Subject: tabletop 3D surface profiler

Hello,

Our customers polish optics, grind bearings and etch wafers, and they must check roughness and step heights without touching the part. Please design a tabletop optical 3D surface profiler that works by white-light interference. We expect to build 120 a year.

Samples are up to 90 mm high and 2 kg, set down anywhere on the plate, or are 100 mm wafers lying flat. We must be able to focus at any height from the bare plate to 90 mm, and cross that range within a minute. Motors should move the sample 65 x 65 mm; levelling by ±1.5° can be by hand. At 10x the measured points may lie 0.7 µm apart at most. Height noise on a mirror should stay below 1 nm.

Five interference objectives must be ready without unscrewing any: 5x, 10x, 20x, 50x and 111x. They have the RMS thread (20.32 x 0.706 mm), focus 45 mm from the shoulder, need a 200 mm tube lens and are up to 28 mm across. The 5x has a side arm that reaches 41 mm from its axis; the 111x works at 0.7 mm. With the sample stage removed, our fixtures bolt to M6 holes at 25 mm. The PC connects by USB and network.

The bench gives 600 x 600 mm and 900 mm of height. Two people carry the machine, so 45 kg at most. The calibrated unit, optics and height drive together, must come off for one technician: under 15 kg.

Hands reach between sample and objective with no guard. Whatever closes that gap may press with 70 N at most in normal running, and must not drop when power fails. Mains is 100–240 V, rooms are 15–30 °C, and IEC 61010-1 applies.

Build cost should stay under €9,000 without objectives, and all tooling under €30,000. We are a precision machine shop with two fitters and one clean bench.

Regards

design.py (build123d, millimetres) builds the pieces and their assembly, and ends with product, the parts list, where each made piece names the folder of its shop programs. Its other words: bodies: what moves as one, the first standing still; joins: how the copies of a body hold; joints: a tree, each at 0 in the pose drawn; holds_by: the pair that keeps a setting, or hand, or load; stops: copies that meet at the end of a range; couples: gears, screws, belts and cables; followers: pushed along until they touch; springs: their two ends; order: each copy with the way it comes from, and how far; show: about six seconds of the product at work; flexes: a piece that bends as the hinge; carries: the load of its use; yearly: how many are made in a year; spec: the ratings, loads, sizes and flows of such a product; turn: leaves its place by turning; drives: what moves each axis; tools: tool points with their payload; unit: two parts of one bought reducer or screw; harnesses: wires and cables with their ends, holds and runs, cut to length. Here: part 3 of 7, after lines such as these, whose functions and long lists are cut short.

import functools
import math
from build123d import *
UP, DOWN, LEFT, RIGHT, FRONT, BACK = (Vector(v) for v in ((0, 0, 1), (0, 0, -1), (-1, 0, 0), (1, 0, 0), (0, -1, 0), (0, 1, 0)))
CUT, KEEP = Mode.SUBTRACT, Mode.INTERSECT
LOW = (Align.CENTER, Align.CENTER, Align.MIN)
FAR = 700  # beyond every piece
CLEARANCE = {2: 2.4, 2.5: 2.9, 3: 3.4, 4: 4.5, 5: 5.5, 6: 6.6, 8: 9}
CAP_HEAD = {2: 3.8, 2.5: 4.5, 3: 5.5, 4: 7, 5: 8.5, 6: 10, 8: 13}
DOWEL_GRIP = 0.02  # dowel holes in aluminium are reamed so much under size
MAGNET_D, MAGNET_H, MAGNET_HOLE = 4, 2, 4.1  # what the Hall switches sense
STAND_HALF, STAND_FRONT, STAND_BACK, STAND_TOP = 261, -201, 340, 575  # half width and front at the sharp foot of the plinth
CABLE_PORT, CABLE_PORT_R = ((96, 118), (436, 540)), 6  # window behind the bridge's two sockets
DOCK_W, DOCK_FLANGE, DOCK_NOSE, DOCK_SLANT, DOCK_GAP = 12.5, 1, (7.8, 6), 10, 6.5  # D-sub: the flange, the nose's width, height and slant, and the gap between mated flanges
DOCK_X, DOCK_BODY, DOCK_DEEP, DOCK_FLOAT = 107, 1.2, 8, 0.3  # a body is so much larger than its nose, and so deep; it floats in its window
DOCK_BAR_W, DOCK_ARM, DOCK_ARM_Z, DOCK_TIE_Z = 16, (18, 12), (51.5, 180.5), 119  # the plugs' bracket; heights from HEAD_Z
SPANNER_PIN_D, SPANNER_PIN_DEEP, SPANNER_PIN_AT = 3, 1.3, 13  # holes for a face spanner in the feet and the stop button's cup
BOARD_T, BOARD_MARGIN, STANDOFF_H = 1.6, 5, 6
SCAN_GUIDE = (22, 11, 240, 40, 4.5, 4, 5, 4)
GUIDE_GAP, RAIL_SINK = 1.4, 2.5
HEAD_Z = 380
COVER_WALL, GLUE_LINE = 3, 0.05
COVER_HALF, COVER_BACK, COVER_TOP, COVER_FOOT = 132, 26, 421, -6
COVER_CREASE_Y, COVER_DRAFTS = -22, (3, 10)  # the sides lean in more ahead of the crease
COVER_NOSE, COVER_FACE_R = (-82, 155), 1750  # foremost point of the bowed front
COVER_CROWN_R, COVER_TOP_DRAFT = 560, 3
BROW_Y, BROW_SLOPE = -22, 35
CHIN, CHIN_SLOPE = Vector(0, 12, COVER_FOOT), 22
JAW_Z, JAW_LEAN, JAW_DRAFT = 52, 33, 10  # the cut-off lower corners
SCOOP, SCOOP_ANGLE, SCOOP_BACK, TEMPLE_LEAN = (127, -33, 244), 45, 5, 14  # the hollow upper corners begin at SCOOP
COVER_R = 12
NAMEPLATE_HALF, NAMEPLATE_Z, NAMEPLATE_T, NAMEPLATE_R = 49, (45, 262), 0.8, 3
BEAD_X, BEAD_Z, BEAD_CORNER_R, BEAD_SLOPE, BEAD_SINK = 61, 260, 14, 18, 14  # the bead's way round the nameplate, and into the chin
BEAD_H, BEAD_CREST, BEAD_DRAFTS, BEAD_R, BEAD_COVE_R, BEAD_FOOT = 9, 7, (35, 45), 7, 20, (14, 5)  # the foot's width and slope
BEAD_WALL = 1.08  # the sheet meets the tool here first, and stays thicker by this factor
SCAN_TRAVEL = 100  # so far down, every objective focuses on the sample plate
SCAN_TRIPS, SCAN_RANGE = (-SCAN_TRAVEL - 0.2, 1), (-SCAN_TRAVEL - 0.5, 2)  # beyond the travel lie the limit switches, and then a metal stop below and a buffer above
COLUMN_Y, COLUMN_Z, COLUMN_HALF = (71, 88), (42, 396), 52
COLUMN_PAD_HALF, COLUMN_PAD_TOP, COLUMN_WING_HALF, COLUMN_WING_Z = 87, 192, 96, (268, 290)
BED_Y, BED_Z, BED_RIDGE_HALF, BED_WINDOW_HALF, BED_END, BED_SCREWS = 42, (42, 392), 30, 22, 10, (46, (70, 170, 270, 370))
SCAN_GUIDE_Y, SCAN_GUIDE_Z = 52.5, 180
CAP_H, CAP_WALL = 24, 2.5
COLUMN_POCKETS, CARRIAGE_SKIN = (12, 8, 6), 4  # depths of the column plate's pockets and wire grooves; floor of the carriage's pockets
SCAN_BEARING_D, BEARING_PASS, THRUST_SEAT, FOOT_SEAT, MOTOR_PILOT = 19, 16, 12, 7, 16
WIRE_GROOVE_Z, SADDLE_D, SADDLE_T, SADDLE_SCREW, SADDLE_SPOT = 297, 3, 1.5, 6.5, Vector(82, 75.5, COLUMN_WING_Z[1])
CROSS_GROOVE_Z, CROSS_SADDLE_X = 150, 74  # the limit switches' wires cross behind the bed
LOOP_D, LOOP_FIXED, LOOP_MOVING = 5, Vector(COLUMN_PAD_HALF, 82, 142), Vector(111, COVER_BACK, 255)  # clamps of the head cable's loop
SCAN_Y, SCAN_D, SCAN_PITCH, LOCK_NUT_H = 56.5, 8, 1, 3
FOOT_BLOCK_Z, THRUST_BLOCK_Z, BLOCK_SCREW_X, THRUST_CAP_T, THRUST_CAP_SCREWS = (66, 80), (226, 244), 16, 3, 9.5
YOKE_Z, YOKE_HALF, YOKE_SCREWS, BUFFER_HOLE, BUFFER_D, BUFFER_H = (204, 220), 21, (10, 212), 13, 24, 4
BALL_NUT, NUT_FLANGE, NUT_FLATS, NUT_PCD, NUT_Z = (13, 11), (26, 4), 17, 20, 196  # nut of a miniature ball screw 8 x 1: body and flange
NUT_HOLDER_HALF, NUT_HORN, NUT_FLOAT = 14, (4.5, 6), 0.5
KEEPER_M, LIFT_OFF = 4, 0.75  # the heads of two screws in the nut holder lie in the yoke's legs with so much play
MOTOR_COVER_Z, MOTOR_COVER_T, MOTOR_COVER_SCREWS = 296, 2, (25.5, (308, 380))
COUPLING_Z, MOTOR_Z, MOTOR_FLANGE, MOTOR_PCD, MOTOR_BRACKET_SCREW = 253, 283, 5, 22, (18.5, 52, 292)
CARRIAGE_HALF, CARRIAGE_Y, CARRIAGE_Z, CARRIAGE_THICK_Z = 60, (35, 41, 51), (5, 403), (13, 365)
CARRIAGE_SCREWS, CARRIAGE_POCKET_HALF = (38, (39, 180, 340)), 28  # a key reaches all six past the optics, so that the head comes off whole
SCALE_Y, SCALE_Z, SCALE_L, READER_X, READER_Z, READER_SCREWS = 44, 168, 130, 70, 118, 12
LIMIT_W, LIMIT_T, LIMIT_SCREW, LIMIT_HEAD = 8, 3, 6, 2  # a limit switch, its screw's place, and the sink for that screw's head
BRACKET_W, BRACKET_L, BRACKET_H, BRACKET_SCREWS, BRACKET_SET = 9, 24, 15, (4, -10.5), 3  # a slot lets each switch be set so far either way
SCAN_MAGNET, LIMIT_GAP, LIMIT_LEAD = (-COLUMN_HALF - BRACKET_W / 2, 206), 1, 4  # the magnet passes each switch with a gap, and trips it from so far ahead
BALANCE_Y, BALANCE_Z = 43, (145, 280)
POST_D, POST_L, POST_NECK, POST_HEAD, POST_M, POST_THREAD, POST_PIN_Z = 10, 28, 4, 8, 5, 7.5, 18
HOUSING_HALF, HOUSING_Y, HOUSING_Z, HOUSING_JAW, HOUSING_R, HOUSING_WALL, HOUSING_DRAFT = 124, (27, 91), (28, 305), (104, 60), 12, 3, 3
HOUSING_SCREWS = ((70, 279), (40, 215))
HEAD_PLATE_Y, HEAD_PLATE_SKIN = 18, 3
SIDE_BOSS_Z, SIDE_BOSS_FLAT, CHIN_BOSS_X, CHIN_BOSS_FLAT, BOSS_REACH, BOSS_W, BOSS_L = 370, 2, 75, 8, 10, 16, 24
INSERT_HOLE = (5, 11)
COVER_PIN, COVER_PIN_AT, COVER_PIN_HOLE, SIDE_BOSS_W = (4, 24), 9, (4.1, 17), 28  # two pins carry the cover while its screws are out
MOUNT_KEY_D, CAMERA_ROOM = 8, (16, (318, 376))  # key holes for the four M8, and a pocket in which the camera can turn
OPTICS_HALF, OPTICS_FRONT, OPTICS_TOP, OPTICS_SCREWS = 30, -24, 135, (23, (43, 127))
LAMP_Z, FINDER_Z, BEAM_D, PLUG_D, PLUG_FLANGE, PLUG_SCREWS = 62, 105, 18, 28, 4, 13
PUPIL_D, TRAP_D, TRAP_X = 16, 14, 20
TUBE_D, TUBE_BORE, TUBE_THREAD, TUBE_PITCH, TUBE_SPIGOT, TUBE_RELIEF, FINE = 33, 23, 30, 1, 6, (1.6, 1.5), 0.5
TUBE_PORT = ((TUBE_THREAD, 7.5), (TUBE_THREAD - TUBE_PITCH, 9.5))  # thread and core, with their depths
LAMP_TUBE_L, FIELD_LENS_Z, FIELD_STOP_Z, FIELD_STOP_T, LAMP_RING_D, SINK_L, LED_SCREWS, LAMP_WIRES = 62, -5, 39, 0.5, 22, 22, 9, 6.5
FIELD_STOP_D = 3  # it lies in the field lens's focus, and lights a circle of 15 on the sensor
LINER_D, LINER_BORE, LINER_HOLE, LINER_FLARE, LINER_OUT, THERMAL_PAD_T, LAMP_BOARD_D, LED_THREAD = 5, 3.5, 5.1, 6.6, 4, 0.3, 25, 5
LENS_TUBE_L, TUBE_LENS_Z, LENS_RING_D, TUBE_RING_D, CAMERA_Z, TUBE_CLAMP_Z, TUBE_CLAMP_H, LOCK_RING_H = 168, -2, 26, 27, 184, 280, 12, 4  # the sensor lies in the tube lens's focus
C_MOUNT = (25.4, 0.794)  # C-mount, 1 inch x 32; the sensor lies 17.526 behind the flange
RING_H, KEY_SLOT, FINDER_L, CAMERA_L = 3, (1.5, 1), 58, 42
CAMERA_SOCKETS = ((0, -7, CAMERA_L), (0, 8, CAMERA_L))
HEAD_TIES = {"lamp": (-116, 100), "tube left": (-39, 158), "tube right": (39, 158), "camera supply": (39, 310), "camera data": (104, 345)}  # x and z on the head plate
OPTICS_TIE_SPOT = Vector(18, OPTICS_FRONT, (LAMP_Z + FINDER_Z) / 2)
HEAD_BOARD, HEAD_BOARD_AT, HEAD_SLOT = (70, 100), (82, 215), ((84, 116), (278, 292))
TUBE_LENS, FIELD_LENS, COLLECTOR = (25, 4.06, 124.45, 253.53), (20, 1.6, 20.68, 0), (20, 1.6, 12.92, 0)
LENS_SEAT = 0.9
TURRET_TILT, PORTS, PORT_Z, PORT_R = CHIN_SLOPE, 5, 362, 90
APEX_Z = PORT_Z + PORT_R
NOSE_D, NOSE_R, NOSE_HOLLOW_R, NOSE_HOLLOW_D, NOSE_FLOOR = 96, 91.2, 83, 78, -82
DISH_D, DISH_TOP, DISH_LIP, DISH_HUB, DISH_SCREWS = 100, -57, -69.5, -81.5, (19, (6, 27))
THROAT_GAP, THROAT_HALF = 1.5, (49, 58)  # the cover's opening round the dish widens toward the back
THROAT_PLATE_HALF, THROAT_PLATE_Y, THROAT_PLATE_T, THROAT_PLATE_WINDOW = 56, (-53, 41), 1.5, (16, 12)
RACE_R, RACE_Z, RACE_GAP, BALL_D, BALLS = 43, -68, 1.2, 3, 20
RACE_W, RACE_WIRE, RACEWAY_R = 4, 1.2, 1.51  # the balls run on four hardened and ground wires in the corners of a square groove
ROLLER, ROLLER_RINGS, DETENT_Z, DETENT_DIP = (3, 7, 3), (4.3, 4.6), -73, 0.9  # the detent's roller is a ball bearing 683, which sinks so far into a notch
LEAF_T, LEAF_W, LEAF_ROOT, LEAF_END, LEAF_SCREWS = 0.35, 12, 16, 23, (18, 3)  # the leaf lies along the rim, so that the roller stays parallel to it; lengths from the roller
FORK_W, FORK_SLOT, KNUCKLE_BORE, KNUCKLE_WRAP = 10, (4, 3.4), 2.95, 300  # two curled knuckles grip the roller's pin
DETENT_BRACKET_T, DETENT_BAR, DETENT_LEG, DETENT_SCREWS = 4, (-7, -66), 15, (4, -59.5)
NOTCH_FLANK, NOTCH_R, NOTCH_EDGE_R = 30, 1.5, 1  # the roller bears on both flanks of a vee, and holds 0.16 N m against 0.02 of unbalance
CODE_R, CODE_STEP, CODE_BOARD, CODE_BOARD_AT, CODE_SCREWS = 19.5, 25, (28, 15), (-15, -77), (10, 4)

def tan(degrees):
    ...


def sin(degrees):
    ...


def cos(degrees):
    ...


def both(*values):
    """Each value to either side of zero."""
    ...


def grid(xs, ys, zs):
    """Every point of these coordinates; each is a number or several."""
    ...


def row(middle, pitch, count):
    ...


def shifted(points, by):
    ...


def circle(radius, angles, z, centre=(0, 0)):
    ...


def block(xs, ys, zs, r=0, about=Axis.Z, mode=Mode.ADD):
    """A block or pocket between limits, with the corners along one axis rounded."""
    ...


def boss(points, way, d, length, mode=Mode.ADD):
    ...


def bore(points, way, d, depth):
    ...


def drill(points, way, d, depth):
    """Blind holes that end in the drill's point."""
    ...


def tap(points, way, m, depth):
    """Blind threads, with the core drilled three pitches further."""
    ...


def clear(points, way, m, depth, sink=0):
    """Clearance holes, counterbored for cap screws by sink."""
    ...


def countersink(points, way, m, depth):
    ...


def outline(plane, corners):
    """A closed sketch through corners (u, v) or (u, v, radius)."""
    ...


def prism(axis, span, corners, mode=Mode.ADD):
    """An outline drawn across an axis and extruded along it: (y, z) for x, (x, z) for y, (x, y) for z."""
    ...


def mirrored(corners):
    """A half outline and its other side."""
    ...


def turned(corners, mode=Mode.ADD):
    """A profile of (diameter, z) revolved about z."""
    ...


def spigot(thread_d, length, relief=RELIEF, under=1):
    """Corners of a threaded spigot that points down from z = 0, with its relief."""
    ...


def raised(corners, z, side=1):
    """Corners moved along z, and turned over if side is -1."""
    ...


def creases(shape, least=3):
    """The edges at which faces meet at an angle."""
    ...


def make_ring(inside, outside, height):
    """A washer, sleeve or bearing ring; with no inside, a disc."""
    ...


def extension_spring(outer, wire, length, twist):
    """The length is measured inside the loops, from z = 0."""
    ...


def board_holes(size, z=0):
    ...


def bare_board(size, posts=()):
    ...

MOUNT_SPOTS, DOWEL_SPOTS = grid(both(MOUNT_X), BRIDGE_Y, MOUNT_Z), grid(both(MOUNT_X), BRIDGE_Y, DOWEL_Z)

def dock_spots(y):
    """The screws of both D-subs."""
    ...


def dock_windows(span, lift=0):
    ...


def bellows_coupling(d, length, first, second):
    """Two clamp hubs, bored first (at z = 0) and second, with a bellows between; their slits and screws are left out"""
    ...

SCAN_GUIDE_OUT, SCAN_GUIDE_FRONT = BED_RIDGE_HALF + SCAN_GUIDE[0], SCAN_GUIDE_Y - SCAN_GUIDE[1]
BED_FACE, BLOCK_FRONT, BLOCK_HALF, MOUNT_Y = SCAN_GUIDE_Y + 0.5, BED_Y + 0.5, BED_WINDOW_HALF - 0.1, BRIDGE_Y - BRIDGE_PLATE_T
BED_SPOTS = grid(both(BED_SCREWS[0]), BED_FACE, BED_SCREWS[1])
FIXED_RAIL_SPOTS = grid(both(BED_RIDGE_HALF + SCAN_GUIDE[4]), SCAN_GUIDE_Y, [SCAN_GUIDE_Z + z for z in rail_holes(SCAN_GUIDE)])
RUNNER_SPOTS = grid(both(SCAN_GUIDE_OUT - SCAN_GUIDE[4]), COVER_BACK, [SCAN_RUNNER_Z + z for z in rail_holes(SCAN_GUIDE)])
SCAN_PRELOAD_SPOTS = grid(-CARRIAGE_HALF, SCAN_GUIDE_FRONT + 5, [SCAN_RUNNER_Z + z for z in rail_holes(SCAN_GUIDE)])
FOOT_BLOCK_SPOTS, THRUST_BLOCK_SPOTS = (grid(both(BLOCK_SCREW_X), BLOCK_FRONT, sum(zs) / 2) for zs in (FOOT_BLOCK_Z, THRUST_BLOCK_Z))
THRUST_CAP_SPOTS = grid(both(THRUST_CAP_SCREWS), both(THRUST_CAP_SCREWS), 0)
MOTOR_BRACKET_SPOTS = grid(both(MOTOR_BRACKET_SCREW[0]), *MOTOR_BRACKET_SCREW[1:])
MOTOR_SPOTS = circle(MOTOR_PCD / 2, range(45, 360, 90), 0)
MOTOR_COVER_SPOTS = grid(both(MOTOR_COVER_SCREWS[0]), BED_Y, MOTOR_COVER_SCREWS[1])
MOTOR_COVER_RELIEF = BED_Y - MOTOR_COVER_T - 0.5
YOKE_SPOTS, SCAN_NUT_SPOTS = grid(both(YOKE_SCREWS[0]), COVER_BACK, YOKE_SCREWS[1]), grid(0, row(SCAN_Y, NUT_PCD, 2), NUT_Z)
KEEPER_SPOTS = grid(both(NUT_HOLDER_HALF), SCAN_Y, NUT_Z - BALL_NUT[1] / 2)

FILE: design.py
CARRIAGE_SPOTS = grid(both(CARRIAGE_SCREWS[0]), COVER_BACK, CARRIAGE_SCREWS[1])
READER_SPOTS = grid(READER_X, SCALE_Y - 7, row(READER_Z, 2 * READER_SCREWS, 2))
SCAN_LIMITS = [Plane((SCAN_MAGNET[0], CARRIAGE_Y[2] + LIMIT_GAP + LIMIT_T, SCAN_MAGNET[1] + trip + side * LIMIT_LEAD), RIGHT * side, FRONT) for trip, side in zip(SCAN_TRIPS, both(1))]
SCAN_LIMIT_SPOTS = [p for at in SCAN_LIMITS for p in grid(-COLUMN_HALF, at.origin.Y - BRACKET_SCREWS[1], row(at.origin.Z, 2 * BRACKET_SCREWS[0], 2))]
CAP_SPOTS = grid(both(BED_RIDGE_HALF + 8), (BED_FACE + COLUMN_Y[0]) / 2, BED_Z[1])
HOUSING_SPOTS = [p for x, z in HOUSING_SCREWS for p in grid(both(x), HOUSING_Y[1], z)]
SADDLES = [Plane(SADDLE_SPOT), *(Plane((x, COLUMN_Y[0], CROSS_GROOVE_Z), RIGHT, FRONT) for x in both(CROSS_SADDLE_X))]
FIXED_CLAMP, MOVING_CLAMP = Plane(LOOP_FIXED, UP, RIGHT), Plane(LOOP_MOVING, DOWN, BACK)
POST_PIN_SPOT = Vector(POST_D / 2, 0, POST_PIN_Z)
LOWER_POST, UPPER_POST = Vector(-CARRIAGE_HALF, BALANCE_Y, BALANCE_Z[0]), Vector(-CARRIAGE_HALF - POST_L, COLUMN_Y[0], BALANCE_Z[1])
PLUG_Y = MOUNT_Y - 2 * DOCK_FLANGE - DOCK_GAP
DOCK_ARM_SPOTS, DOCK_TIE_SPOT = grid(COLUMN_PAD_HALF, PLUG_Y - DOCK_DEEP / 2, DOCK_ARM_Z), Vector(DOCK_X, PLUG_Y - DOCK_DEEP, DOCK_TIE_Z)


def on_scan(z):
    return Vector(0, SCAN_Y, z)


def at_y(points, y):
    return [Vector(p.X, y, p.Z) for p in points]


def saddle_screw(saddle):
    return saddle.from_local_coords(BACK * SADDLE_SCREW)


def make_column_plate():
    front, (low, top) = COLUMN_Y[0], COLUMN_Z
    with BuildPart() as plate:
        prism("y", (front, MOUNT_Y), mirrored([(COLUMN_PAD_HALF, low, 6), (COLUMN_PAD_HALF, COLUMN_PAD_TOP, 6), (COLUMN_HALF, COLUMN_PAD_TOP, 8), (COLUMN_HALF, COLUMN_WING_Z[0], 8),
                                               *((COLUMN_WING_HALF, z, 6) for z in COLUMN_WING_Z), (COLUMN_HALF, COLUMN_WING_Z[1], 8), (COLUMN_HALF, top, 3)]))
        block(both(FAR), (COLUMN_Y[1], FAR), (COLUMN_PAD_TOP, FAR), mode=CUT)
        for zs in ((FOOT_BLOCK_Z[1] + 6, THRUST_BLOCK_Z[0] - 6), (MOTOR_Z + 22, top - 16)):
            block(both(BED_RIDGE_HALF + 4), (front, front + COLUMN_POCKETS[0]), zs, 8, Axis.Y, CUT)
        block((BED_WINDOW_HALF + 1, COLUMN_WING_HALF), (front, front + COLUMN_POCKETS[1]), (WIRE_GROOVE_Z - 4, WIRE_GROOVE_Z + 4), 3, Axis.Y, CUT)  # the motor's wires
        block((BED_WINDOW_HALF + 1, BED_RIDGE_HALF + 8), (front, front + COLUMN_POCKETS[1]), (WIRE_GROOVE_Z - 4, MOTOR_Z + 40), 3, Axis.Y, CUT)
        clear(at_y(shifted(MOUNT_SPOTS, DOWN * HEAD_Z), front), BACK, 8, MOUNT_Y - front, 8.5)
        bore(at_y(shifted(DOWEL_SPOTS, DOWN * HEAD_Z), front), BACK, 8.02, MOUNT_Y - front)
        tap(at_y(BED_SPOTS + FOOT_BLOCK_SPOTS + THRUST_BLOCK_SPOTS, front), BACK, 4, 9)
        tap([UPPER_POST], BACK, POST_M, 9)
        tap(at_y(MOTOR_BRACKET_SPOTS + READER_SPOTS, front), BACK, 3, 8)
        tap(at_y(HOUSING_SPOTS, COLUMN_Y[1]), FRONT, 3, 7)
        block(both(CROSS_SADDLE_X - 10), (front, front + COLUMN_POCKETS[2]), row(CROSS_GROOVE_Z, 16, 2), 3, Axis.Y, CUT)
        for saddle in (*SADDLES, FIXED_CLAMP):
            tap([saddle_screw(saddle)], -saddle.z_dir, 3, 7)
        tap(DOCK_ARM_SPOTS, LEFT, 3, 8)
    return plate.part


def make_plug_bracket():
    """Holds the head's two plugs before the bridge's sockets; the head cable's loop rises between its arms"""
    (inner, outer), root, end = row(DOCK_X, DOCK_BAR_W, 2), COLUMN_PAD_HALF, COLUMN_PAD_HALF + DOCK_ARM[0]
    (foot, low), (high, top) = (row(z, DOCK_ARM[1], 2) for z in DOCK_ARM_Z)
    span = (PLUG_Y - DOCK_DEEP, PLUG_Y)
    with BuildPart() as bracket:
        prism("y", span, [(root, foot), (end, foot, 1), (end, low, 3), (outer, low, 5), (outer, high, 5), (end, high, 3), (end, top, 1), (root, top), (root, high), (inner, high, 3), (inner, low, 3), (root, low)])
        dock_windows(span, -HEAD_Z)
        bore([*shifted(dock_spots(span[0]), DOWN * HEAD_Z), DOCK_TIE_SPOT], BACK, 3, DOCK_DEEP)
        clear(DOCK_ARM_SPOTS, RIGHT, 3, DOCK_ARM[0])
    return bracket.part


def make_guide_bed():
    back, seat = COLUMN_Y[0], BED_RIDGE_HALF + (SCAN_GUIDE[0] - GUIDE_GAP) / 2
    with BuildPart() as bed:
        prism("z", BED_Z, mirrored([(BED_RIDGE_HALF, BED_Y), (BED_RIDGE_HALF, SCAN_GUIDE_Y), (seat, SCAN_GUIDE_Y), (seat, BED_FACE), (COLUMN_HALF, BED_FACE), (COLUMN_HALF, back)]))
        block(both(BED_WINDOW_HALF), (BED_Y, back), (BED_Z[0] + BED_END, BED_Z[1] - BED_END), 6, Axis.Y, CUT)
        clear(BED_SPOTS, BACK, 4, back - BED_FACE, 5)
        tap(FIXED_RAIL_SPOTS, BACK, 4, 11)
        tap(SCAN_LIMIT_SPOTS, RIGHT, 3, 7)
        tap(CAP_SPOTS, DOWN, 3, 7)
        tap(MOTOR_COVER_SPOTS, BACK, 3, 7)
        bore([on_scan(BED_Z[1])], DOWN, MOTOR_PILOT, BED_END + 1)
    return bed.part


def make_limit_bracket():
    """Turns a limit switch, which lies on z = 0, toward the carriage's magnet, and slides along the bed to set where it trips"""
    with BuildPart() as bracket:
        block(both(BRACKET_W / 2), both(BRACKET_L / 2), (-BRACKET_H, 0), 1, Axis.X)
        with BuildSketch(Plane.YZ), Locations((0, BRACKET_SCREWS[1])):
            SlotCenterToCenter(2 * (BRACKET_SCREWS[0] + BRACKET_SET), CLEARANCE[3])
        extrude(amount=BRACKET_W, both=True, mode=CUT)
        tap([BACK * LIMIT_SCREW], DOWN, 2, 5)
    return bracket.part


def make_motor_cover():
    """Shuts the bed's window where the lowered head leaves it bare"""
    front = BED_Y - MOTOR_COVER_T
    with BuildPart() as cover:
        block(both(BED_RIDGE_HALF), (front, BED_Y), (MOTOR_COVER_Z, BED_Z[1]), 3, Axis.Y)
        countersink(at_y(MOTOR_COVER_SPOTS, front), BACK, 3, MOTOR_COVER_T)
    return cover.part


def make_drive_cap():
    """Closes the top of the bed, where the motor's encoder is reached."""
    low = BED_Z[1]
    with BuildPart() as cap:
        block(both(COLUMN_HALF), (BED_Y, COLUMN_Y[0]), (low, low + CAP_H), 4)
        block(both(BED_RIDGE_HALF + 2), (BED_Y + CAP_WALL, COLUMN_Y[0] - CAP_WALL), (low, low + CAP_H - CAP_WALL), 5, mode=CUT)
        clear(shifted(CAP_SPOTS, UP * CAP_H), DOWN, 3, CAP_H, 4)
    return cap.part


def bearing_block(zs, spots):
    with BuildPart() as housing:
        block(both(BLOCK_HALF), (BLOCK_FRONT, COLUMN_Y[0]), zs)
        bore([on_scan(zs[0])], UP, BEARING_PASS, FAR)
        clear(spots, BACK, 4, FAR, 5.5)
    return housing.part


def make_thrust_block():
    with BuildPart() as housing:
        add(bearing_block(THRUST_BLOCK_Z, THRUST_BLOCK_SPOTS))
        bore([on_scan(THRUST_BLOCK_Z[1])], DOWN, SCAN_BEARING_D, THRUST_SEAT)  # two bearings 626
        tap(shifted(THRUST_CAP_SPOTS, on_scan(THRUST_BLOCK_Z[1])), DOWN, 2.5, 6)
    return housing.part


def make_foot_block():
    with BuildPart() as housing:
        add(bearing_block(FOOT_BLOCK_Z, FOOT_BLOCK_SPOTS))
        bore([on_scan(FOOT_BLOCK_Z[0])], UP, SCAN_BEARING_D, FOOT_SEAT)  # floating bearing 626
    return housing.part


def make_thrust_cap():
    with BuildPart() as cap:
        block(both(13.5), both(13.5), (0, THRUST_CAP_T), 4)
        bore([Vector()], UP, 16, THRUST_CAP_T)
        clear(THRUST_CAP_SPOTS, UP, 2.5, THRUST_CAP_T)
    return cap.part


SCAN_THREAD_Z, LOCK_THREAD_END = (FOOT_BLOCK_Z[0] + 6, THRUST_BLOCK_Z[1] - THRUST_SEAT), THRUST_BLOCK_Z[1] + 2 * LOCK_NUT_H + 1.5


def make_scan_screw():
    """A ground ball screw with machined ends. It hangs from two nuts that are jammed together"""
    low, top = SCAN_THREAD_Z
    with BuildPart() as screw:
        turned([(0, low - 11), (5, low - 11), (6, low - 10.5), (6, low - 6.75), (5, low - 6.75), (5, low - 6), (6, low - 6), (6, low), (SCAN_D, low), (SCAN_D, top), (6, top), (6, LOCK_THREAD_END), (5, LOCK_THREAD_END + 0.5), (5, COUPLING_Z + 10), (0, COUPLING_Z + 10)])
    return screw.part


def make_scan_nut():
    """The ball nut; the underside of its flange lies on z = 0"""
    (body, length), (flange, t) = BALL_NUT, NUT_FLANGE
    with BuildPart() as nut:
        turned([(SCAN_D + 0.1, -length), (body, -length), (body, 0), (flange, 0), (flange, t), (SCAN_D + 0.1, t)])
        block(both(NUT_FLATS / 2), both(flange), both(length), mode=KEEP)
        clear(grid(0, both(NUT_PCD / 2), 0), UP, 3, t)
    return nut.part


def make_nut_holder():
    """The head rests on its two horns, so that the nut floats sideways. A keeper screw in each side ties it to the yoke, and the carriage's web keeps it from turning"""
    low = NUT_Z - BALL_NUT[1]
    with BuildPart() as holder:
        block(both(NUT_HOLDER_HALF), (CARRIAGE_Y[1] + NUT_FLOAT, COLUMN_Y[0] - NUT_FLOAT), (low, NUT_Z), 1)
        for x in both(NUT_HOLDER_HALF - NUT_HORN[0] / 2):
            block(row(x, NUT_HORN[0], 2), row(SCAN_Y, NUT_HORN[1], 2), (NUT_Z, YOKE_Z[0]))
        bore([on_scan(low)], UP, BALL_NUT[0] + 0.5, BALL_NUT[1])
        bore(SCAN_NUT_SPOTS, DOWN, 3, BALL_NUT[1])
        bore(KEEPER_SPOTS[:1], RIGHT, KEEPER_M, 2 * NUT_HOLDER_HALF)
    return holder.part


def make_nut_yoke():
    """Carries the head on the nut holder, and is caught on its keeper screws. At the end of the travel its legs stand on the foot block, with the 111x still 0.2 above the sample plate"""
    (under, top), gap, feet = YOKE_Z, NUT_HOLDER_HALF + NUT_FLOAT, FOOT_BLOCK_Z[1] - SCAN_RANGE[0]
    with BuildPart() as yoke:
        prism("y", (CARRIAGE_Y[1], SCAN_Y + BUFFER_D / 2), mirrored([(gap, under), (gap, feet), (YOKE_HALF, feet), (YOKE_HALF, top)]))
        bore([on_scan(under)], UP, SCAN_D + 2, top - under)
        tap(at_y(YOKE_SPOTS, CARRIAGE_Y[1]), BACK, 4, 9)
        for spot, way in zip(KEEPER_SPOTS, (LEFT, RIGHT)):
            bore([spot], way, CAP_HEAD[KEEPER_M] + 2 * LIFT_OFF, YOKE_HALF)
    return yoke.part


def make_motor_bracket():
    low, (_, face, z) = MOTOR_Z - MOTOR_FLANGE, MOTOR_BRACKET_SCREW
    with BuildPart() as bracket:
        prism("x", both(BLOCK_HALF), [(BLOCK_FRONT, low), (COLUMN_Y[0], low), (COLUMN_Y[0], z + 7), (face, z + 7), (face, MOTOR_Z), (BLOCK_FRONT, MOTOR_Z)])
        block(both(15), (0, FAR), (MOTOR_Z, FAR), mode=CUT)
        bore([on_scan(low)], UP, MOTOR_PILOT, MOTOR_FLANGE)
        countersink(shifted(MOTOR_SPOTS, on_scan(low)), UP, 3, MOTOR_FLANGE)
        clear(MOTOR_BRACKET_SPOTS, BACK, 3, FAR)
    return bracket.part


def make_scan_motor():
    """Planetary gearbox, coreless DC motor, encoder and brake, 28 across."""
    with BuildPart() as motor:
        turned([(0, -98), (25, -98), (25, -71), (27.7, -71), (27.7, -33), (28, -33), (28, 0), (MOTOR_PILOT, 0), (MOTOR_PILOT, 2), (6.2, 2), (6.2, -5), (0, -5)])
        bore(MOTOR_SPOTS, DOWN, 3, 5)
    return motor.part


def make_scan_motor_shaft():
    with BuildPart() as shaft:
        turned([(0, -5), (6, -5), (6, 15.6), (5.2, 16), (0, 16)])
        block((2.5, 3), both(3), (4, 16), mode=CUT)
    return shaft.part


def make_scan_coupling():
    return bellows_coupling(19, 24, 5, 6)


def make_carriage():
    plate, web, flange = CARRIAGE_Y
    seat = SCAN_GUIDE_OUT - (SCAN_GUIDE[0] - GUIDE_GAP) / 2
    with BuildPart() as carriage:
        prism("z", CARRIAGE_THICK_Z, mirrored([(CARRIAGE_HALF, COVER_BACK), (CARRIAGE_HALF, flange), (SCAN_GUIDE_OUT, flange), (SCAN_GUIDE_OUT, SCAN_GUIDE_FRONT), (seat, SCAN_GUIDE_FRONT), (seat, web)]))
        block(both(CARRIAGE_HALF), (COVER_BACK, plate), CARRIAGE_Z, 6, Axis.Y)
        for zs in ((CARRIAGE_THICK_Z[0] + 8, NUT_Z), (YOKE_Z[1] + 2, CARRIAGE_THICK_Z[1] - 8)):
            block(both(CARRIAGE_POCKET_HALF), (COVER_BACK, web - CARRIAGE_SKIN), zs, 8, Axis.Y, CUT)
        block(both(BED_RIDGE_HALF + 1), (MOTOR_COVER_RELIEF, web), (MOTOR_COVER_Z - SCAN_RANGE[1] - 4, FAR), 7, Axis.Y, CUT)
        for spots, m in ((RUNNER_SPOTS, 5), (YOKE_SPOTS, 4)):
            clear(spots, BACK, m, SCAN_GUIDE_FRONT - COVER_BACK, 6)
        tap(CARRIAGE_SPOTS, BACK, 5, 9.5)
        bore(SCAN_PRELOAD_SPOTS, RIGHT, 4, CARRIAGE_HALF - SCAN_GUIDE_OUT)
        bore([LOWER_POST], RIGHT, POST_M, CARRIAGE_HALF - SCAN_GUIDE_OUT)
        bore([Vector(SCAN_MAGNET[0], flange, SCAN_MAGNET[1])], FRONT, MAGNET_HOLE, MAGNET_H)
    return carriage.part


def make_glass_scale():
    """Held by an elastic glue, as the carriage grows more than the glass."""
    with BuildPart() as scale_bar:
        block((0, 2), both(6), both(SCALE_L / 2))
    return scale_bar.part


def reader_block(depth):
    with BuildPart() as body:
        block(both(7), (0, depth), both(READER_SCREWS + 6), 2, Axis.Y)
        clear(grid(0, 0, both(READER_SCREWS)), BACK, 3, depth)
    return body.part


def make_read_head():
    return reader_block(14)


def make_read_head_spacer():
    return reader_block(COLUMN_Y[0] - SCALE_Y - 7)


def make_spring_post():
    with BuildPart() as post:
        turned([(0, -POST_THREAD), *spigot(POST_M, POST_THREAD), (POST_D, 0), *raised([(POST_D, -1.5), (POST_NECK, -1.5), (POST_NECK, 1.5), (POST_HEAD, 1.5), (POST_HEAD, 3), (POST_HEAD - 2, 4), (0, 4)], POST_L)])
        bore([POST_PIN_SPOT], LEFT, SPANNER_PIN_D, FAR)
    return post.part


def make_balance_spring():
    return extension_spring(14, 1.2, BALANCE_Z[1] - BALANCE_Z[0] + POST_NECK, 90)


def housing_body(wall, front):
    """The drive housing's outside or, with its wall, the room within; it widens toward the front."""
    back = HOUSING_Y[1] - wall
    with BuildPart() as body:
        with BuildSketch(Plane.XZ.offset(-back)):
            add(outline(Plane.XY, mirrored([(HOUSING_JAW[0], HOUSING_Z[0], 20), (HOUSING_HALF, HOUSING_JAW[1], 45), (HOUSING_HALF, HOUSING_Z[1], 16)])))
            if wall:
                offset(amount=-wall)
        extrude(amount=back - front, taper=-HOUSING_DRAFT)
        fillet(body.edges().group_by(Axis.Y)[-1], HOUSING_R - wall)
    return body.part


CARRIAGE_SLOT, HOUSING_NOTCH_Z = [(CARRIAGE_HALF + 3, 0), (CARRIAGE_HALF + 3, BED_FACE + 1, 4)], HOUSING_Z[1] - HOUSING_R
HOUSING_SLOTS = mirrored(CARRIAGE_SLOT), mirrored([*CARRIAGE_SLOT, (COLUMN_HALF + 1, BED_FACE + 1), (COLUMN_HALF + 1, STAND_BACK)])  # in its floor and its top
HOUSING_WINDOWS = (both(COLUMN_PAD_HALF + 0.5), (COLUMN_Z[0] - 0.5, COLUMN_PAD_TOP + 0.5)), ((COLUMN_PAD_HALF - CABLE_PORT_R, DOCK_X + CABLE_PORT_R), [z - HEAD_Z for z in CABLE_PORT[1]])


def make_drive_housing():
    with BuildPart() as housing:
        add(housing_body(0, HOUSING_Y[0]))
        add(housing_body(HOUSING_WALL, 0), mode=CUT)
        for slot, span in zip(HOUSING_SLOTS, ((0, HOUSING_JAW[1]), (HOUSING_NOTCH_Z, FAR))):
            prism("z", span, slot, CUT)
        for xs, zs in HOUSING_WINDOWS:
            block(xs, (COLUMN_Y[0], FAR), zs, CABLE_PORT_R, Axis.Y, CUT)
        countersink(HOUSING_SPOTS, FRONT, 3, HOUSING_WALL)
    return housing.part


def make_end_buffer():
    return make_ring(BUFFER_HOLE, BUFFER_D, BUFFER_H)


# ---------------------------------------------------------------- head cover


def trim(point, normal, sides=(-1, 1)):
    """Takes off what lies beyond a plane, and beyond its mirror image."""
    for side in sides:
        split(bisect_by=Plane((side * point[0], *point[1:]), z_dir=(side * normal[0], *normal[1:])), keep=Keep.BOTTOM)


def face_y(z, inset=0):
    """The bowed front of the cover."""
    return COVER_NOSE[0] + COVER_FACE_R - math.sqrt((COVER_FACE_R - inset) ** 2 - (z - COVER_NOSE[1]) ** 2)

def bow(inset, mode):
    """All that lies behind the bowed front."""
    low, high = -COVER_TOP / 4, COVER_TOP * 1.25
    with BuildSketch(Plane.YZ) as side:
        with BuildLine():
            arc = ThreePointArc(*[(face_y(z, inset), z) for z in (low, COVER_NOSE[1], high)])
            Polyline(arc @ 0, (COVER_HALF, low), (COVER_HALF, high), arc @ 1)
        make_face()
    extrude(side.sketch, amount=2 * COVER_HALF, both=True, mode=mode)


def facet(point, normal, sides=(-1, 1)):
    """A plane face of the cover, set in by its edge radius."""
    trim(tuple(Vector(point) - Vector(normal).normalized() * COVER_R), normal, sides)


def arch(crest, slope, side, inset):
    """Keeps what lies within the arched top (1) or underside (-1), which slopes in toward the front."""
    along, out = Vector(0, cos(slope), side * sin(slope)), Vector(0, -sin(slope), side * cos(slope))
    boss([crest - out * COVER_CROWN_R - along * FAR], along, 2 * (COVER_CROWN_R - inset), 2 * FAR, KEEP)


@functools.cache
def cover_lobe(hollow):
    """One of the two bodies whose meeting makes the hollow upper corners, before its edges are rounded."""
    crease = COVER_HALF - (COVER_BACK - COVER_CREASE_Y) * tan(COVER_DRAFTS[0])
    ridge = Vector(0, BROW_Y, COVER_TOP - (COVER_BACK - BROW_Y) * tan(COVER_TOP_DRAFT))
    with BuildPart() as lobe:
        bow(COVER_R, Mode.ADD)
        for slope in (COVER_TOP_DRAFT, BROW_SLOPE):
            arch(ridge, slope, 1, COVER_R)
        for slope in (COVER_TOP_DRAFT, CHIN_SLOPE):
            arch(CHIN, slope, -1, COVER_R)
        for draft in COVER_DRAFTS:
            facet((crease, COVER_CREASE_Y, 0), (1, -tan(draft), 0))
        facet((COVER_HALF, COVER_BACK, JAW_Z), (1, -tan(JAW_DRAFT), -tan(JAW_LEAN)))
        facet(SCOOP, hollow)
        trim((0, COVER_BACK + COVER_R, 0), (0, 1, 0), [1])
    return lobe.part


def bead_section(plane, wall):
    """Steep toward the nameplate, and coved into the cover on the other side."""
    near, far = (BEAD_CREST / 2 - wall * tan(45 - draft / 2) for draft in BEAD_DRAFTS)
    foot, deep = BEAD_FOOT[0] / 2 * tan(BEAD_FOOT[1]), -COVER_WALL
    inner, outer = -near - (BEAD_H - deep) * tan(BEAD_DRAFTS[0]), far + (BEAD_H - foot) * tan(BEAD_DRAFTS[1])
    corners = [(inner, deep), (outer + BEAD_FOOT[0], deep), (outer + BEAD_FOOT[0], -foot), (outer, foot, BEAD_COVE_R + wall), (far, BEAD_H, BEAD_R - wall), (-near, BEAD_H, BEAD_R - wall)]
    return outline(plane, [(u, v - wall, *radius) for u, v, *radius in corners])


def bead(wall):
    """The raised frame round the nameplate, whose sides go on under the chin and run out beside the turret."""
    top, back = Vector(BEAD_X, face_y(BEAD_Z), BEAD_Z), CHIN.Y
    with BuildPart() as side:
        bow(0, Mode.ADD)
        trim(tuple(CHIN + UP * BEAD_SINK), (0, -sin(BEAD_SLOPE), -cos(BEAD_SLOPE)), [1])
        fillet([e for e in side.edges().filter_by(Axis.X) if e.center().Y < back and e.center().Z < BEAD_Z], COVER_R)
        block((0, BEAD_X), (-FAR, back), (-FAR, BEAD_Z), mode=KEEP)
    path = Wire([e for e in side.faces().sort_by(Axis.X)[-1].edges() if e.center().Y < back - 1 and e.center().Z < BEAD_Z - 1])
    out = (top - Vector(BEAD_X, COVER_NOSE[0] + COVER_FACE_R, COVER_NOSE[1])).normalized()
    section, corner = bead_section(Plane(top, RIGHT, RIGHT.cross(out)), wall), Axis(top + LEFT * BEAD_CORNER_R, out)
    with BuildPart() as frame:
        sweep(section, path)
        revolve(section, corner, 90)
        extrude(section.rotate(corner, 90), amount=BEAD_X - BEAD_CORNER_R, dir=LEFT)
        mirror(about=Plane.YZ)
    return frame.part


@functools.cache
def cover_body(wall=0):
    """The cover's outside or, with its wall, the room within."""
    hollows = (tan(SCOOP_ANGLE), -1, tan(SCOOP_BACK)), (1, -tan(COVER_DRAFTS[1]), tan(TEMPLE_LEAN))
    rear, front = (cover_lobe(hollow).solid().offset_3d(None, COVER_R - wall, kind=Kind.ARC) for hollow in hollows)
    with BuildPart() as body:
        add(rear.fuse(front, tol=0.01))
        add(bead(wall * BEAD_WALL))
    return body.part


TURRET_IN_HEAD = Pos(0, 0, APEX_Z - HEAD_Z) * Rot(-TURRET_TILT, 0, 0)
THROAT, THROAT_ROOF = mirrored([(THROAT_HALF[0], -DISH_D / 2 - THROAT_GAP, DISH_D / 2), (THROAT_HALF[1], DISH_D)]), DISH_TOP + 10  # the turret's opening, along its axis


def on_wall(x, z, lean):
    """The left and right place of a boss whose wall passes (x, z) and faces outward, lean below level."""
    reach = BOSS_REACH + GLUE_LINE
    return [Plane((side * (x - reach * cos(lean)), HEAD_PLATE_Y, z + reach * sin(lean)), (side * cos(lean), 0, -sin(lean)), BACK).location for side in both(1)]


CHIN_REACH = math.sqrt((COVER_CROWN_R - COVER_WALL) ** 2 - CHIN_BOSS_X**2)
CHIN_BOSS_LEAN = math.degrees(math.atan(CHIN_BOSS_X / CHIN_REACH / cos(CHIN_SLOPE)))
SIDE_BOSSES = on_wall(COVER_HALF - COVER_WALL - (COVER_BACK - HEAD_PLATE_Y + SIDE_BOSS_FLAT) * tan(COVER_DRAFTS[0]), SIDE_BOSS_Z, 0)
CHIN_BOSSES = on_wall(CHIN_BOSS_X, CHIN.Z + (COVER_CROWN_R - CHIN_REACH) / cos(CHIN_SLOPE) + (CHIN.Y - HEAD_PLATE_Y + CHIN_BOSS_FLAT) * tan(CHIN_SLOPE), 90 - CHIN_BOSS_LEAN)
BOSS_SPOTS = [at.position for at in SIDE_BOSSES + CHIN_BOSSES]
COVER_PIN_SPOTS, BOSS_PIN_SPOTS = shifted(BOSS_SPOTS[:2], UP * COVER_PIN_AT), grid(0, both(COVER_PIN_AT), 0)


def make_head_cover():
    with BuildPart() as throat:
        prism("z", (THROAT_ROOF - PORT_R, THROAT_ROOF), THROAT)
    with BuildPart() as cover:
        add(cover_body())
        add(cover_body(COVER_WALL), mode=CUT)
        trim((0, COVER_BACK, 0), (0, 1, 0), [1])
        add(TURRET_IN_HEAD * throat.part, mode=CUT)
    return cover.part


def make_nameplate():
    with BuildPart() as plate:
        block(both(NAMEPLATE_HALF), (-FAR, 0), NAMEPLATE_Z, NAMEPLATE_R, Axis.Y)
        bow(-GLUE_LINE - NAMEPLATE_T, KEEP)
        bow(-GLUE_LINE, CUT)
    return plate.part


def cover_boss(draft, flat, width):
    """Glued to a wall of the cover, which lies toward +x; its z is the insert's axis"""
    with BuildPart() as lug:
        prism("y", both(width / 2), [(-7, 0), (BOSS_REACH, 0), (BOSS_REACH, -flat), (BOSS_REACH - (BOSS_L - flat) * draft, -BOSS_L), (0, -BOSS_L), (-7, -BOSS_L / 2)])
        drill([Vector()], DOWN, *INSERT_HOLE)
    return lug.part


def make_side_boss():
    """With two holes for the head plate's pin, it serves on either side."""
    with BuildPart() as lug:
        add(cover_boss(tan(COVER_DRAFTS[0]), SIDE_BOSS_FLAT, SIDE_BOSS_W))
        drill(BOSS_PIN_SPOTS, DOWN, *COVER_PIN_HOLE)
    return lug.part


def make_chin_boss():
    return cover_boss(tan(CHIN_SLOPE) * cos(CHIN_BOSS_LEAN), CHIN_BOSS_FLAT, BOSS_W)


# ---------------------------------------------------------------- sensor head

OPTICS_SPOTS = grid(both(OPTICS_SCREWS[0]), OPTICS_FRONT, OPTICS_SCREWS[1])
TUBE_CLAMP_SPOTS = grid(both(OPTICS_SCREWS[0]), OPTICS_FRONT, TUBE_CLAMP_Z)
HEAD_BOARD_SPOTS = [Vector(HEAD_BOARD_AT[0] + p.X, HEAD_PLATE_Y, HEAD_BOARD_AT[1] + p.Y) for p in board_holes(HEAD_BOARD)]
HEAD_TIE_SPOTS = [Vector(x, HEAD_PLATE_Y, z) for x, z in HEAD_TIES.values()]
MOUNT_KEY_SPOTS = at_y(shifted(MOUNT_SPOTS, UP * (SCAN_TRAVEL - HEAD_Z)), HEAD_PLATE_Y)  # with the head lowered and its cover off, the whole module is unscrewed through these
DISH_SPOTS = grid(both(DISH_SCREWS[0]), DISH_SCREWS[1], DISH_TOP)
PLUG_SPOTS = [Vector(OPTICS_HALF, v, v) for v in both(PLUG_SCREWS)]
LED_SPOTS, LINER_SPOT = grid(both(LED_SCREWS), 0, 0), Vector(0, LAMP_WIRES, -TUBE_SPIGOT)
SIDE_PORTS = (Pos(0, 0, LAMP_Z), Pos(0, 0, FINDER_Z) * Rot(0, 0, 180))  # in each, light comes from -x
TUBE_MOUTHS = ((UP, UP * OPTICS_TOP), (LEFT, Vector(-OPTICS_HALF, 0, LAMP_Z)), (RIGHT, Vector(OPTICS_HALF, 0, FINDER_Z)))
SPLITTER_WAY = (LEFT + DOWN).normalized()


def bulge(lens, face, at=0):
    """How far the upper (0) or lower (1) face of a lens stands beyond its rim, at a radius."""
    r = lens[2 + face]
    return math.sqrt(r**2 - at**2) - math.sqrt(r**2 - lens[0] ** 2 / 4) if r else 0


def on_seat(lens, seat):
    """Height of the lower rim of a lens on a seat, and of the ring or spacer that bears on it."""
    at = lens[0] / 2 - LENS_SEAT
    rim = seat + bulge(lens, 1, at)
    return rim, rim + lens[1] + bulge(lens, 0, at)


def aperture(lens):
    return lens[0] - 2 * LENS_SEAT


def make_lens(lens):
    r, rim = lens[0] / 2, lens[1]
    with BuildPart() as glass:
        with BuildSketch(Plane.XZ):
            with BuildLine():
                top = TangentArc((0, rim + bulge(lens, 0)), (r, rim), tangent=(1, 0))
                low = TangentArc((0, -bulge(lens, 1)), (r, 0), tangent=(1, 0)) if lens[3] else Line((0, 0), (r, 0))
                for end in (0, 1):
                    Line(top @ end, low @ end)
            make_face()
        revolve(axis=Axis.Z)
    return glass.part


def lens_ring(thread_d, lens):
    """Threaded retaining ring, with slots for its key."""
    with BuildPart() as ring:
        add(make_ring(aperture(lens), thread_d, RING_H))
        block(both(thread_d), both(KEY_SLOT[0] / 2), (RING_H - KEY_SLOT[1], RING_H), mode=CUT)
    return ring.part


def make_head_plate():
    inset = COVER_WALL + 1
    half, low, jaw = COVER_HALF - inset, COVER_FOOT, COVER_HALF - (inset + 1.3) / cos(JAW_LEAN)
    span = (HEAD_PLATE_Y, COVER_BACK)
    with BuildPart() as plate:
        prism("y", span, mirrored([(jaw - (JAW_Z - low) * tan(JAW_LEAN), low), (half, JAW_Z + (half - jaw) / tan(JAW_LEAN)), (half, COVER_TOP)]))
        arch(UP * COVER_TOP, 0, 1, inset)
        arch(UP * COVER_FOOT, 0, -1, inset)
        fillet(creases(plate.part).filter_by(Axis.Y), COVER_R - COVER_WALL)
        block(both(DISH_D / 2 - 14), span, (-FAR, 8), 4, Axis.Y, CUT)  # room for the turret
        block(HEAD_SLOT[0], span, HEAD_SLOT[1], 5, Axis.Y, CUT)
        for xs, zs in (((-108, -46), (60, 395)), ((46, 108), (60, 148)), ((46, 96), (305, 395)), (both(CAMERA_ROOM[0]), CAMERA_ROOM[1])):
            block(xs, (HEAD_PLATE_Y, COVER_BACK - HEAD_PLATE_SKIN), zs, 8, Axis.Y, CUT)
        countersink(at_y(CARRIAGE_SPOTS, HEAD_PLATE_Y), BACK, 5, FAR)
        countersink(at_y(BOSS_SPOTS, COVER_BACK), FRONT, 4, FAR)
        bore(OPTICS_SPOTS + TUBE_CLAMP_SPOTS, BACK, 4, FAR)
        bore(MOUNT_KEY_SPOTS, BACK, MOUNT_KEY_D, FAR)
        bore(COVER_PIN_SPOTS, BACK, COVER_PIN[0] - DOWEL_GRIP, FAR)
        bore(HEAD_BOARD_SPOTS + HEAD_TIE_SPOTS + at_y([saddle_screw(MOVING_CLAMP)], HEAD_PLATE_Y), BACK, 3, FAR)
    return plate.part


def make_optics_block():
    foot = Plane(TURRET_IN_HEAD).offset(THROAT_PLATE_T)
    with BuildPart() as body:
        block(both(OPTICS_HALF), (OPTICS_FRONT, HEAD_PLATE_Y), (0, OPTICS_TOP))
        split(bisect_by=foot.offset(DISH_TOP), keep=Keep.TOP)
        tap([foot.from_local_coords(p) for p in DISH_SPOTS], foot.z_dir, 4, 9)
        bore([Vector()], UP, BEAM_D, FAR)
        for way, mouth in TUBE_MOUTHS:
            for d, depth in TUBE_PORT:
                bore([mouth], -way, d, depth)
        for port in map(Plane, SIDE_PORTS):
            bore([port.from_local_coords(LEFT * OPTICS_HALF)], port.x_dir, PLUG_D, FAR)
            tap([port.from_local_coords(p) for p in PLUG_SPOTS], -port.x_dir, 3, 7)
        clear(OPTICS_SPOTS, BACK, 4, FAR, 4.5)
        tap([OPTICS_TIE_SPOT], BACK, 3, 7)
    return body.part


def make_splitter_holder():
    """A plug cut at 45 degrees: turning it aims the beam, and its blind bore traps the light that passes."""
    with BuildPart() as plug:
        boss([RIGHT * OPTICS_HALF], LEFT, PLUG_D - 0.04, OPTICS_HALF + 11)
        split(bisect_by=Plane(-SPLITTER_WAY, z_dir=SPLITTER_WAY), keep=Keep.BOTTOM)
        block((OPTICS_HALF, OPTICS_HALF + PLUG_FLANGE), both(PLUG_SCREWS + 4), both(PLUG_SCREWS + 4), 4, Axis.X)
        bore([DOWN * PLUG_D], UP, PUPIL_D, FAR)
        drill([LEFT * PLUG_D], RIGHT, TRAP_D, PLUG_D + TRAP_X)
        clear(PLUG_SPOTS, RIGHT, 3, PLUG_FLANGE)
    return plug.part


def make_beam_splitter():
    return make_ring(0, 25, 1)


def make_lamp_tube():
    room, ring, mouth = FIELD_LENS[0] + 0.1, FIELD_STOP_Z + 2, LAMP_TUBE_L - 11
    with BuildPart() as tube:
        turned([*spigot(TUBE_THREAD, TUBE_SPIGOT, *TUBE_RELIEF), (TUBE_D, 0), (TUBE_D, LAMP_TUBE_L), (TUBE_THREAD, LAMP_TUBE_L), (TUBE_THREAD, mouth), (LAMP_RING_D, mouth), (LAMP_RING_D, ring),
                (room, ring), (room, FIELD_LENS_Z), (aperture(FIELD_LENS), FIELD_LENS_Z), (aperture(FIELD_LENS), -TUBE_SPIGOT)])
    return tube.part


def make_lamp_spacer():
    return make_ring(aperture(FIELD_LENS), FIELD_LENS[0], FIELD_STOP_Z - on_seat(FIELD_LENS, FIELD_LENS_Z)[1])


def make_field_stop():
    return make_ring(FIELD_STOP_D, FIELD_LENS[0], FIELD_STOP_T)


def make_lamp_ring():
    return lens_ring(LAMP_RING_D, COLLECTOR)


def make_heat_sink():
    with BuildPart() as sink:
        turned([(0, -TUBE_SPIGOT), *spigot(TUBE_THREAD, TUBE_SPIGOT, *TUBE_RELIEF), (TUBE_D, 0), (TUBE_D, SINK_L), (0, SINK_L)])
        for z in row(SINK_L / 2, 5, 4):
            turned([(20, z - 1.5), (TUBE_D, z - 1.5), (TUBE_D, z + 1.5), (20, z + 1.5)], CUT)
        tap(shifted(LED_SPOTS, DOWN * TUBE_SPIGOT), UP, 2, LED_THREAD)
        bore([LINER_SPOT], UP, LINER_HOLE, FAR)
        with Locations(LINER_SPOT):
            Cone(LINER_FLARE / 2, 0, LINER_FLARE / 2, align=LOW, mode=CUT)
    return sink.part


def make_wire_liner():
    """Keeps the lamp's wires off the heat sink's metal and edge. Its end is flared into a countersink, which the lamp board shuts."""
    length, flare = TUBE_SPIGOT + SINK_L + LINER_OUT, (LINER_FLARE - LINER_D) / 2
    with BuildPart() as liner:
        turned([(LINER_BORE, length), (LINER_BORE, flare), (LINER_BORE + 2 * flare, 0), (LINER_FLARE, 0), (LINER_D, flare), (LINER_D, length)])
    return liner.part


def make_thermal_pad():
    """Leads the lamp's heat into the sink, and insulates the board's live copper from it."""
    with BuildPart() as pad:
        Cylinder(LAMP_BOARD_D / 2, THERMAL_PAD_T, align=LOW)
        clear(LED_SPOTS, UP, 2, THERMAL_PAD_T)
        bore([BACK * LAMP_WIRES], UP, LINER_D, THERMAL_PAD_T)
    return pad.part


def make_lamp_board():
    with BuildPart() as board:
        Cylinder(LAMP_BOARD_D / 2, BOARD_T, align=LOW)
        bore(LED_SPOTS, UP, 2.2, BOARD_T)
    return board.part


def make_focus_finder():
    with BuildPart() as finder:
        turned([(0, -2), (12, -2), (12, -TUBE_SPIGOT), *spigot(TUBE_THREAD, TUBE_SPIGOT, *TUBE_RELIEF), (TUBE_D, 0), (TUBE_D, FINDER_L, 1), (0, FINDER_L)])
    return finder.part


def make_lens_tube():
    room, seat, mouth = TUBE_LENS[0] + 0.1, on_seat(TUBE_LENS, TUBE_LENS_Z)[1], LENS_TUBE_L - 14
    with BuildPart() as tube:
        turned([*spigot(TUBE_THREAD, TUBE_SPIGOT, *TUBE_RELIEF), (TUBE_D, 0), (TUBE_D, LENS_TUBE_L), (TUBE_RING_D, LENS_TUBE_L), (TUBE_RING_D, mouth), (TUBE_BORE, mouth), (TUBE_BORE, seat),
                (room, seat), (room, TUBE_LENS_Z + 1), (LENS_RING_D, TUBE_LENS_Z + 1), (LENS_RING_D, -TUBE_SPIGOT)])
    return tube.part


def make_tube_lens_ring():
    return lens_ring(LENS_RING_D, TUBE_LENS)


def make_camera_adapter():
    """C-mount, its flange on z = 0; screwing it in or out focuses the camera."""
    end = LENS_TUBE_L - CAMERA_Z - 10
    with BuildPart() as adapter:
        turned([(20, end), *raised(spigot(TUBE_RING_D, -end - 9), -9), (TUBE_D, -9), (TUBE_D, 0), *raised(spigot(C_MOUNT[0], 4)[::-1], 0, -1), (20, 4)])
    return adapter.part


def make_camera_lock_ring():
    return make_ring(TUBE_RING_D, TUBE_D, LOCK_RING_H)


def make_camera():
    with BuildPart() as camera:
        Cylinder(14, 12, align=LOW)
        block(both(14.5), both(14.5), (12, CAMERA_L), 2)
        bore([Vector()], UP, C_MOUNT[0], 6)
        bore([Vector()], UP, 18, 17.5)
        block(both(6), row(CAMERA_SOCKETS[0][1] + 1, 6.9, 2), (CAMERA_L - 13, CAMERA_L), mode=CUT)  # RJ45
        bore([Vector(CAMERA_SOCKETS[1])], DOWN, 8, 6)  # M8
    return camera.part


def make_tube_clamp():
    with BuildPart() as clamp:
        block(both(OPTICS_HALF), (OPTICS_FRONT, HEAD_PLATE_Y), row(TUBE_CLAMP_Z, TUBE_CLAMP_H, 2))
        bore([Vector()], UP, TUBE_D + 0.1, FAR)
        clear(TUBE_CLAMP_SPOTS, BACK, 4, FAR, 4.5)
        bore([UP * TUBE_CLAMP_Z], FRONT, 4, FAR)
    return clamp.part


def make_head_board():
    return bare_board(HEAD_BOARD)


# ---------------------------------------------------------------- turret

PORT_TURNS = [Rot(0, 0, -k * 360 / PORTS) for k in range(PORTS)]
PORT_FACES = [turn * Rot(TURRET_TILT, 0, 0) * Pos(0, 0, -PORT_R) for turn in PORT_TURNS]
BALL_SPOTS = circle(RACE_R, range(0, 360, 360 // BALLS), RACE_Z)
ROLLER_SPOT = Vector(0, NOSE_D / 2 - DETENT_DIP + ROLLER[1] / 2, DETENT_Z)
NOTCH_APEX, LEAF_Y = ROLLER_SPOT.Y - ROLLER[1] / 2 / cos(NOTCH_FLANK), ROLLER_SPOT.Y + KNUCKLE_BORE / 2
DETENT_Y = LEAF_Y - DETENT_BRACKET_T
RACE_CORNER = (RACE_W - RACE_WIRE) / 2
DETENT_SPOTS, LEAF_SPOTS = grid(both(DETENT_SCREWS[0]), DETENT_Y, DETENT_SCREWS[1]), grid(LEAF_SCREWS[0], LEAF_Y, row(DETENT_Z, 2 * LEAF_SCREWS[1], 2))
CODE_SPOTS = grid(both(CODE_SCREWS[0]), CODE_SCREWS[1], 0)
# The number of the port in use, in binary, lies under the code board. All its magnets are glued in north pole up.
BIT_SPOTS = circle(CODE_R, row(270, CODE_STEP, 3), -MAGNET_H - math.sqrt(NOSE_HOLLOW_R**2 - (CODE_R - MAGNET_D / 2) ** 2))
MAGNET_SPOTS = [(turn * Pos(p)).position for k, turn in enumerate(PORT_TURNS, 1) for bit, p in enumerate(BIT_SPOTS) if k >> bit & 1]


def notch_corners(turn, apex):
    """The vee of one port's notch, from end to end through its apex."""
    return [(turn * Pos(x, apex + abs(x) * tan(NOTCH_FLANK))).position for x in row(0, 2 * NOTCH_R, 3)]


def race_groove():
    turned([(2 * RACE_R + u * RACE_W, RACE_Z + v * RACE_W / 2) for u, v in ((-1, -1), (1, -1), (1, 1), (-1, 1))], CUT)


def race_wire(radius):
    """The balls lie under it."""
    with BuildPart() as hoop:
        Torus(radius, RACE_WIRE / 2)
        with Locations(DOWN * RACE_CORNER):
            Torus(RACE_R, RACEWAY_R, mode=CUT)
    return hoop.part
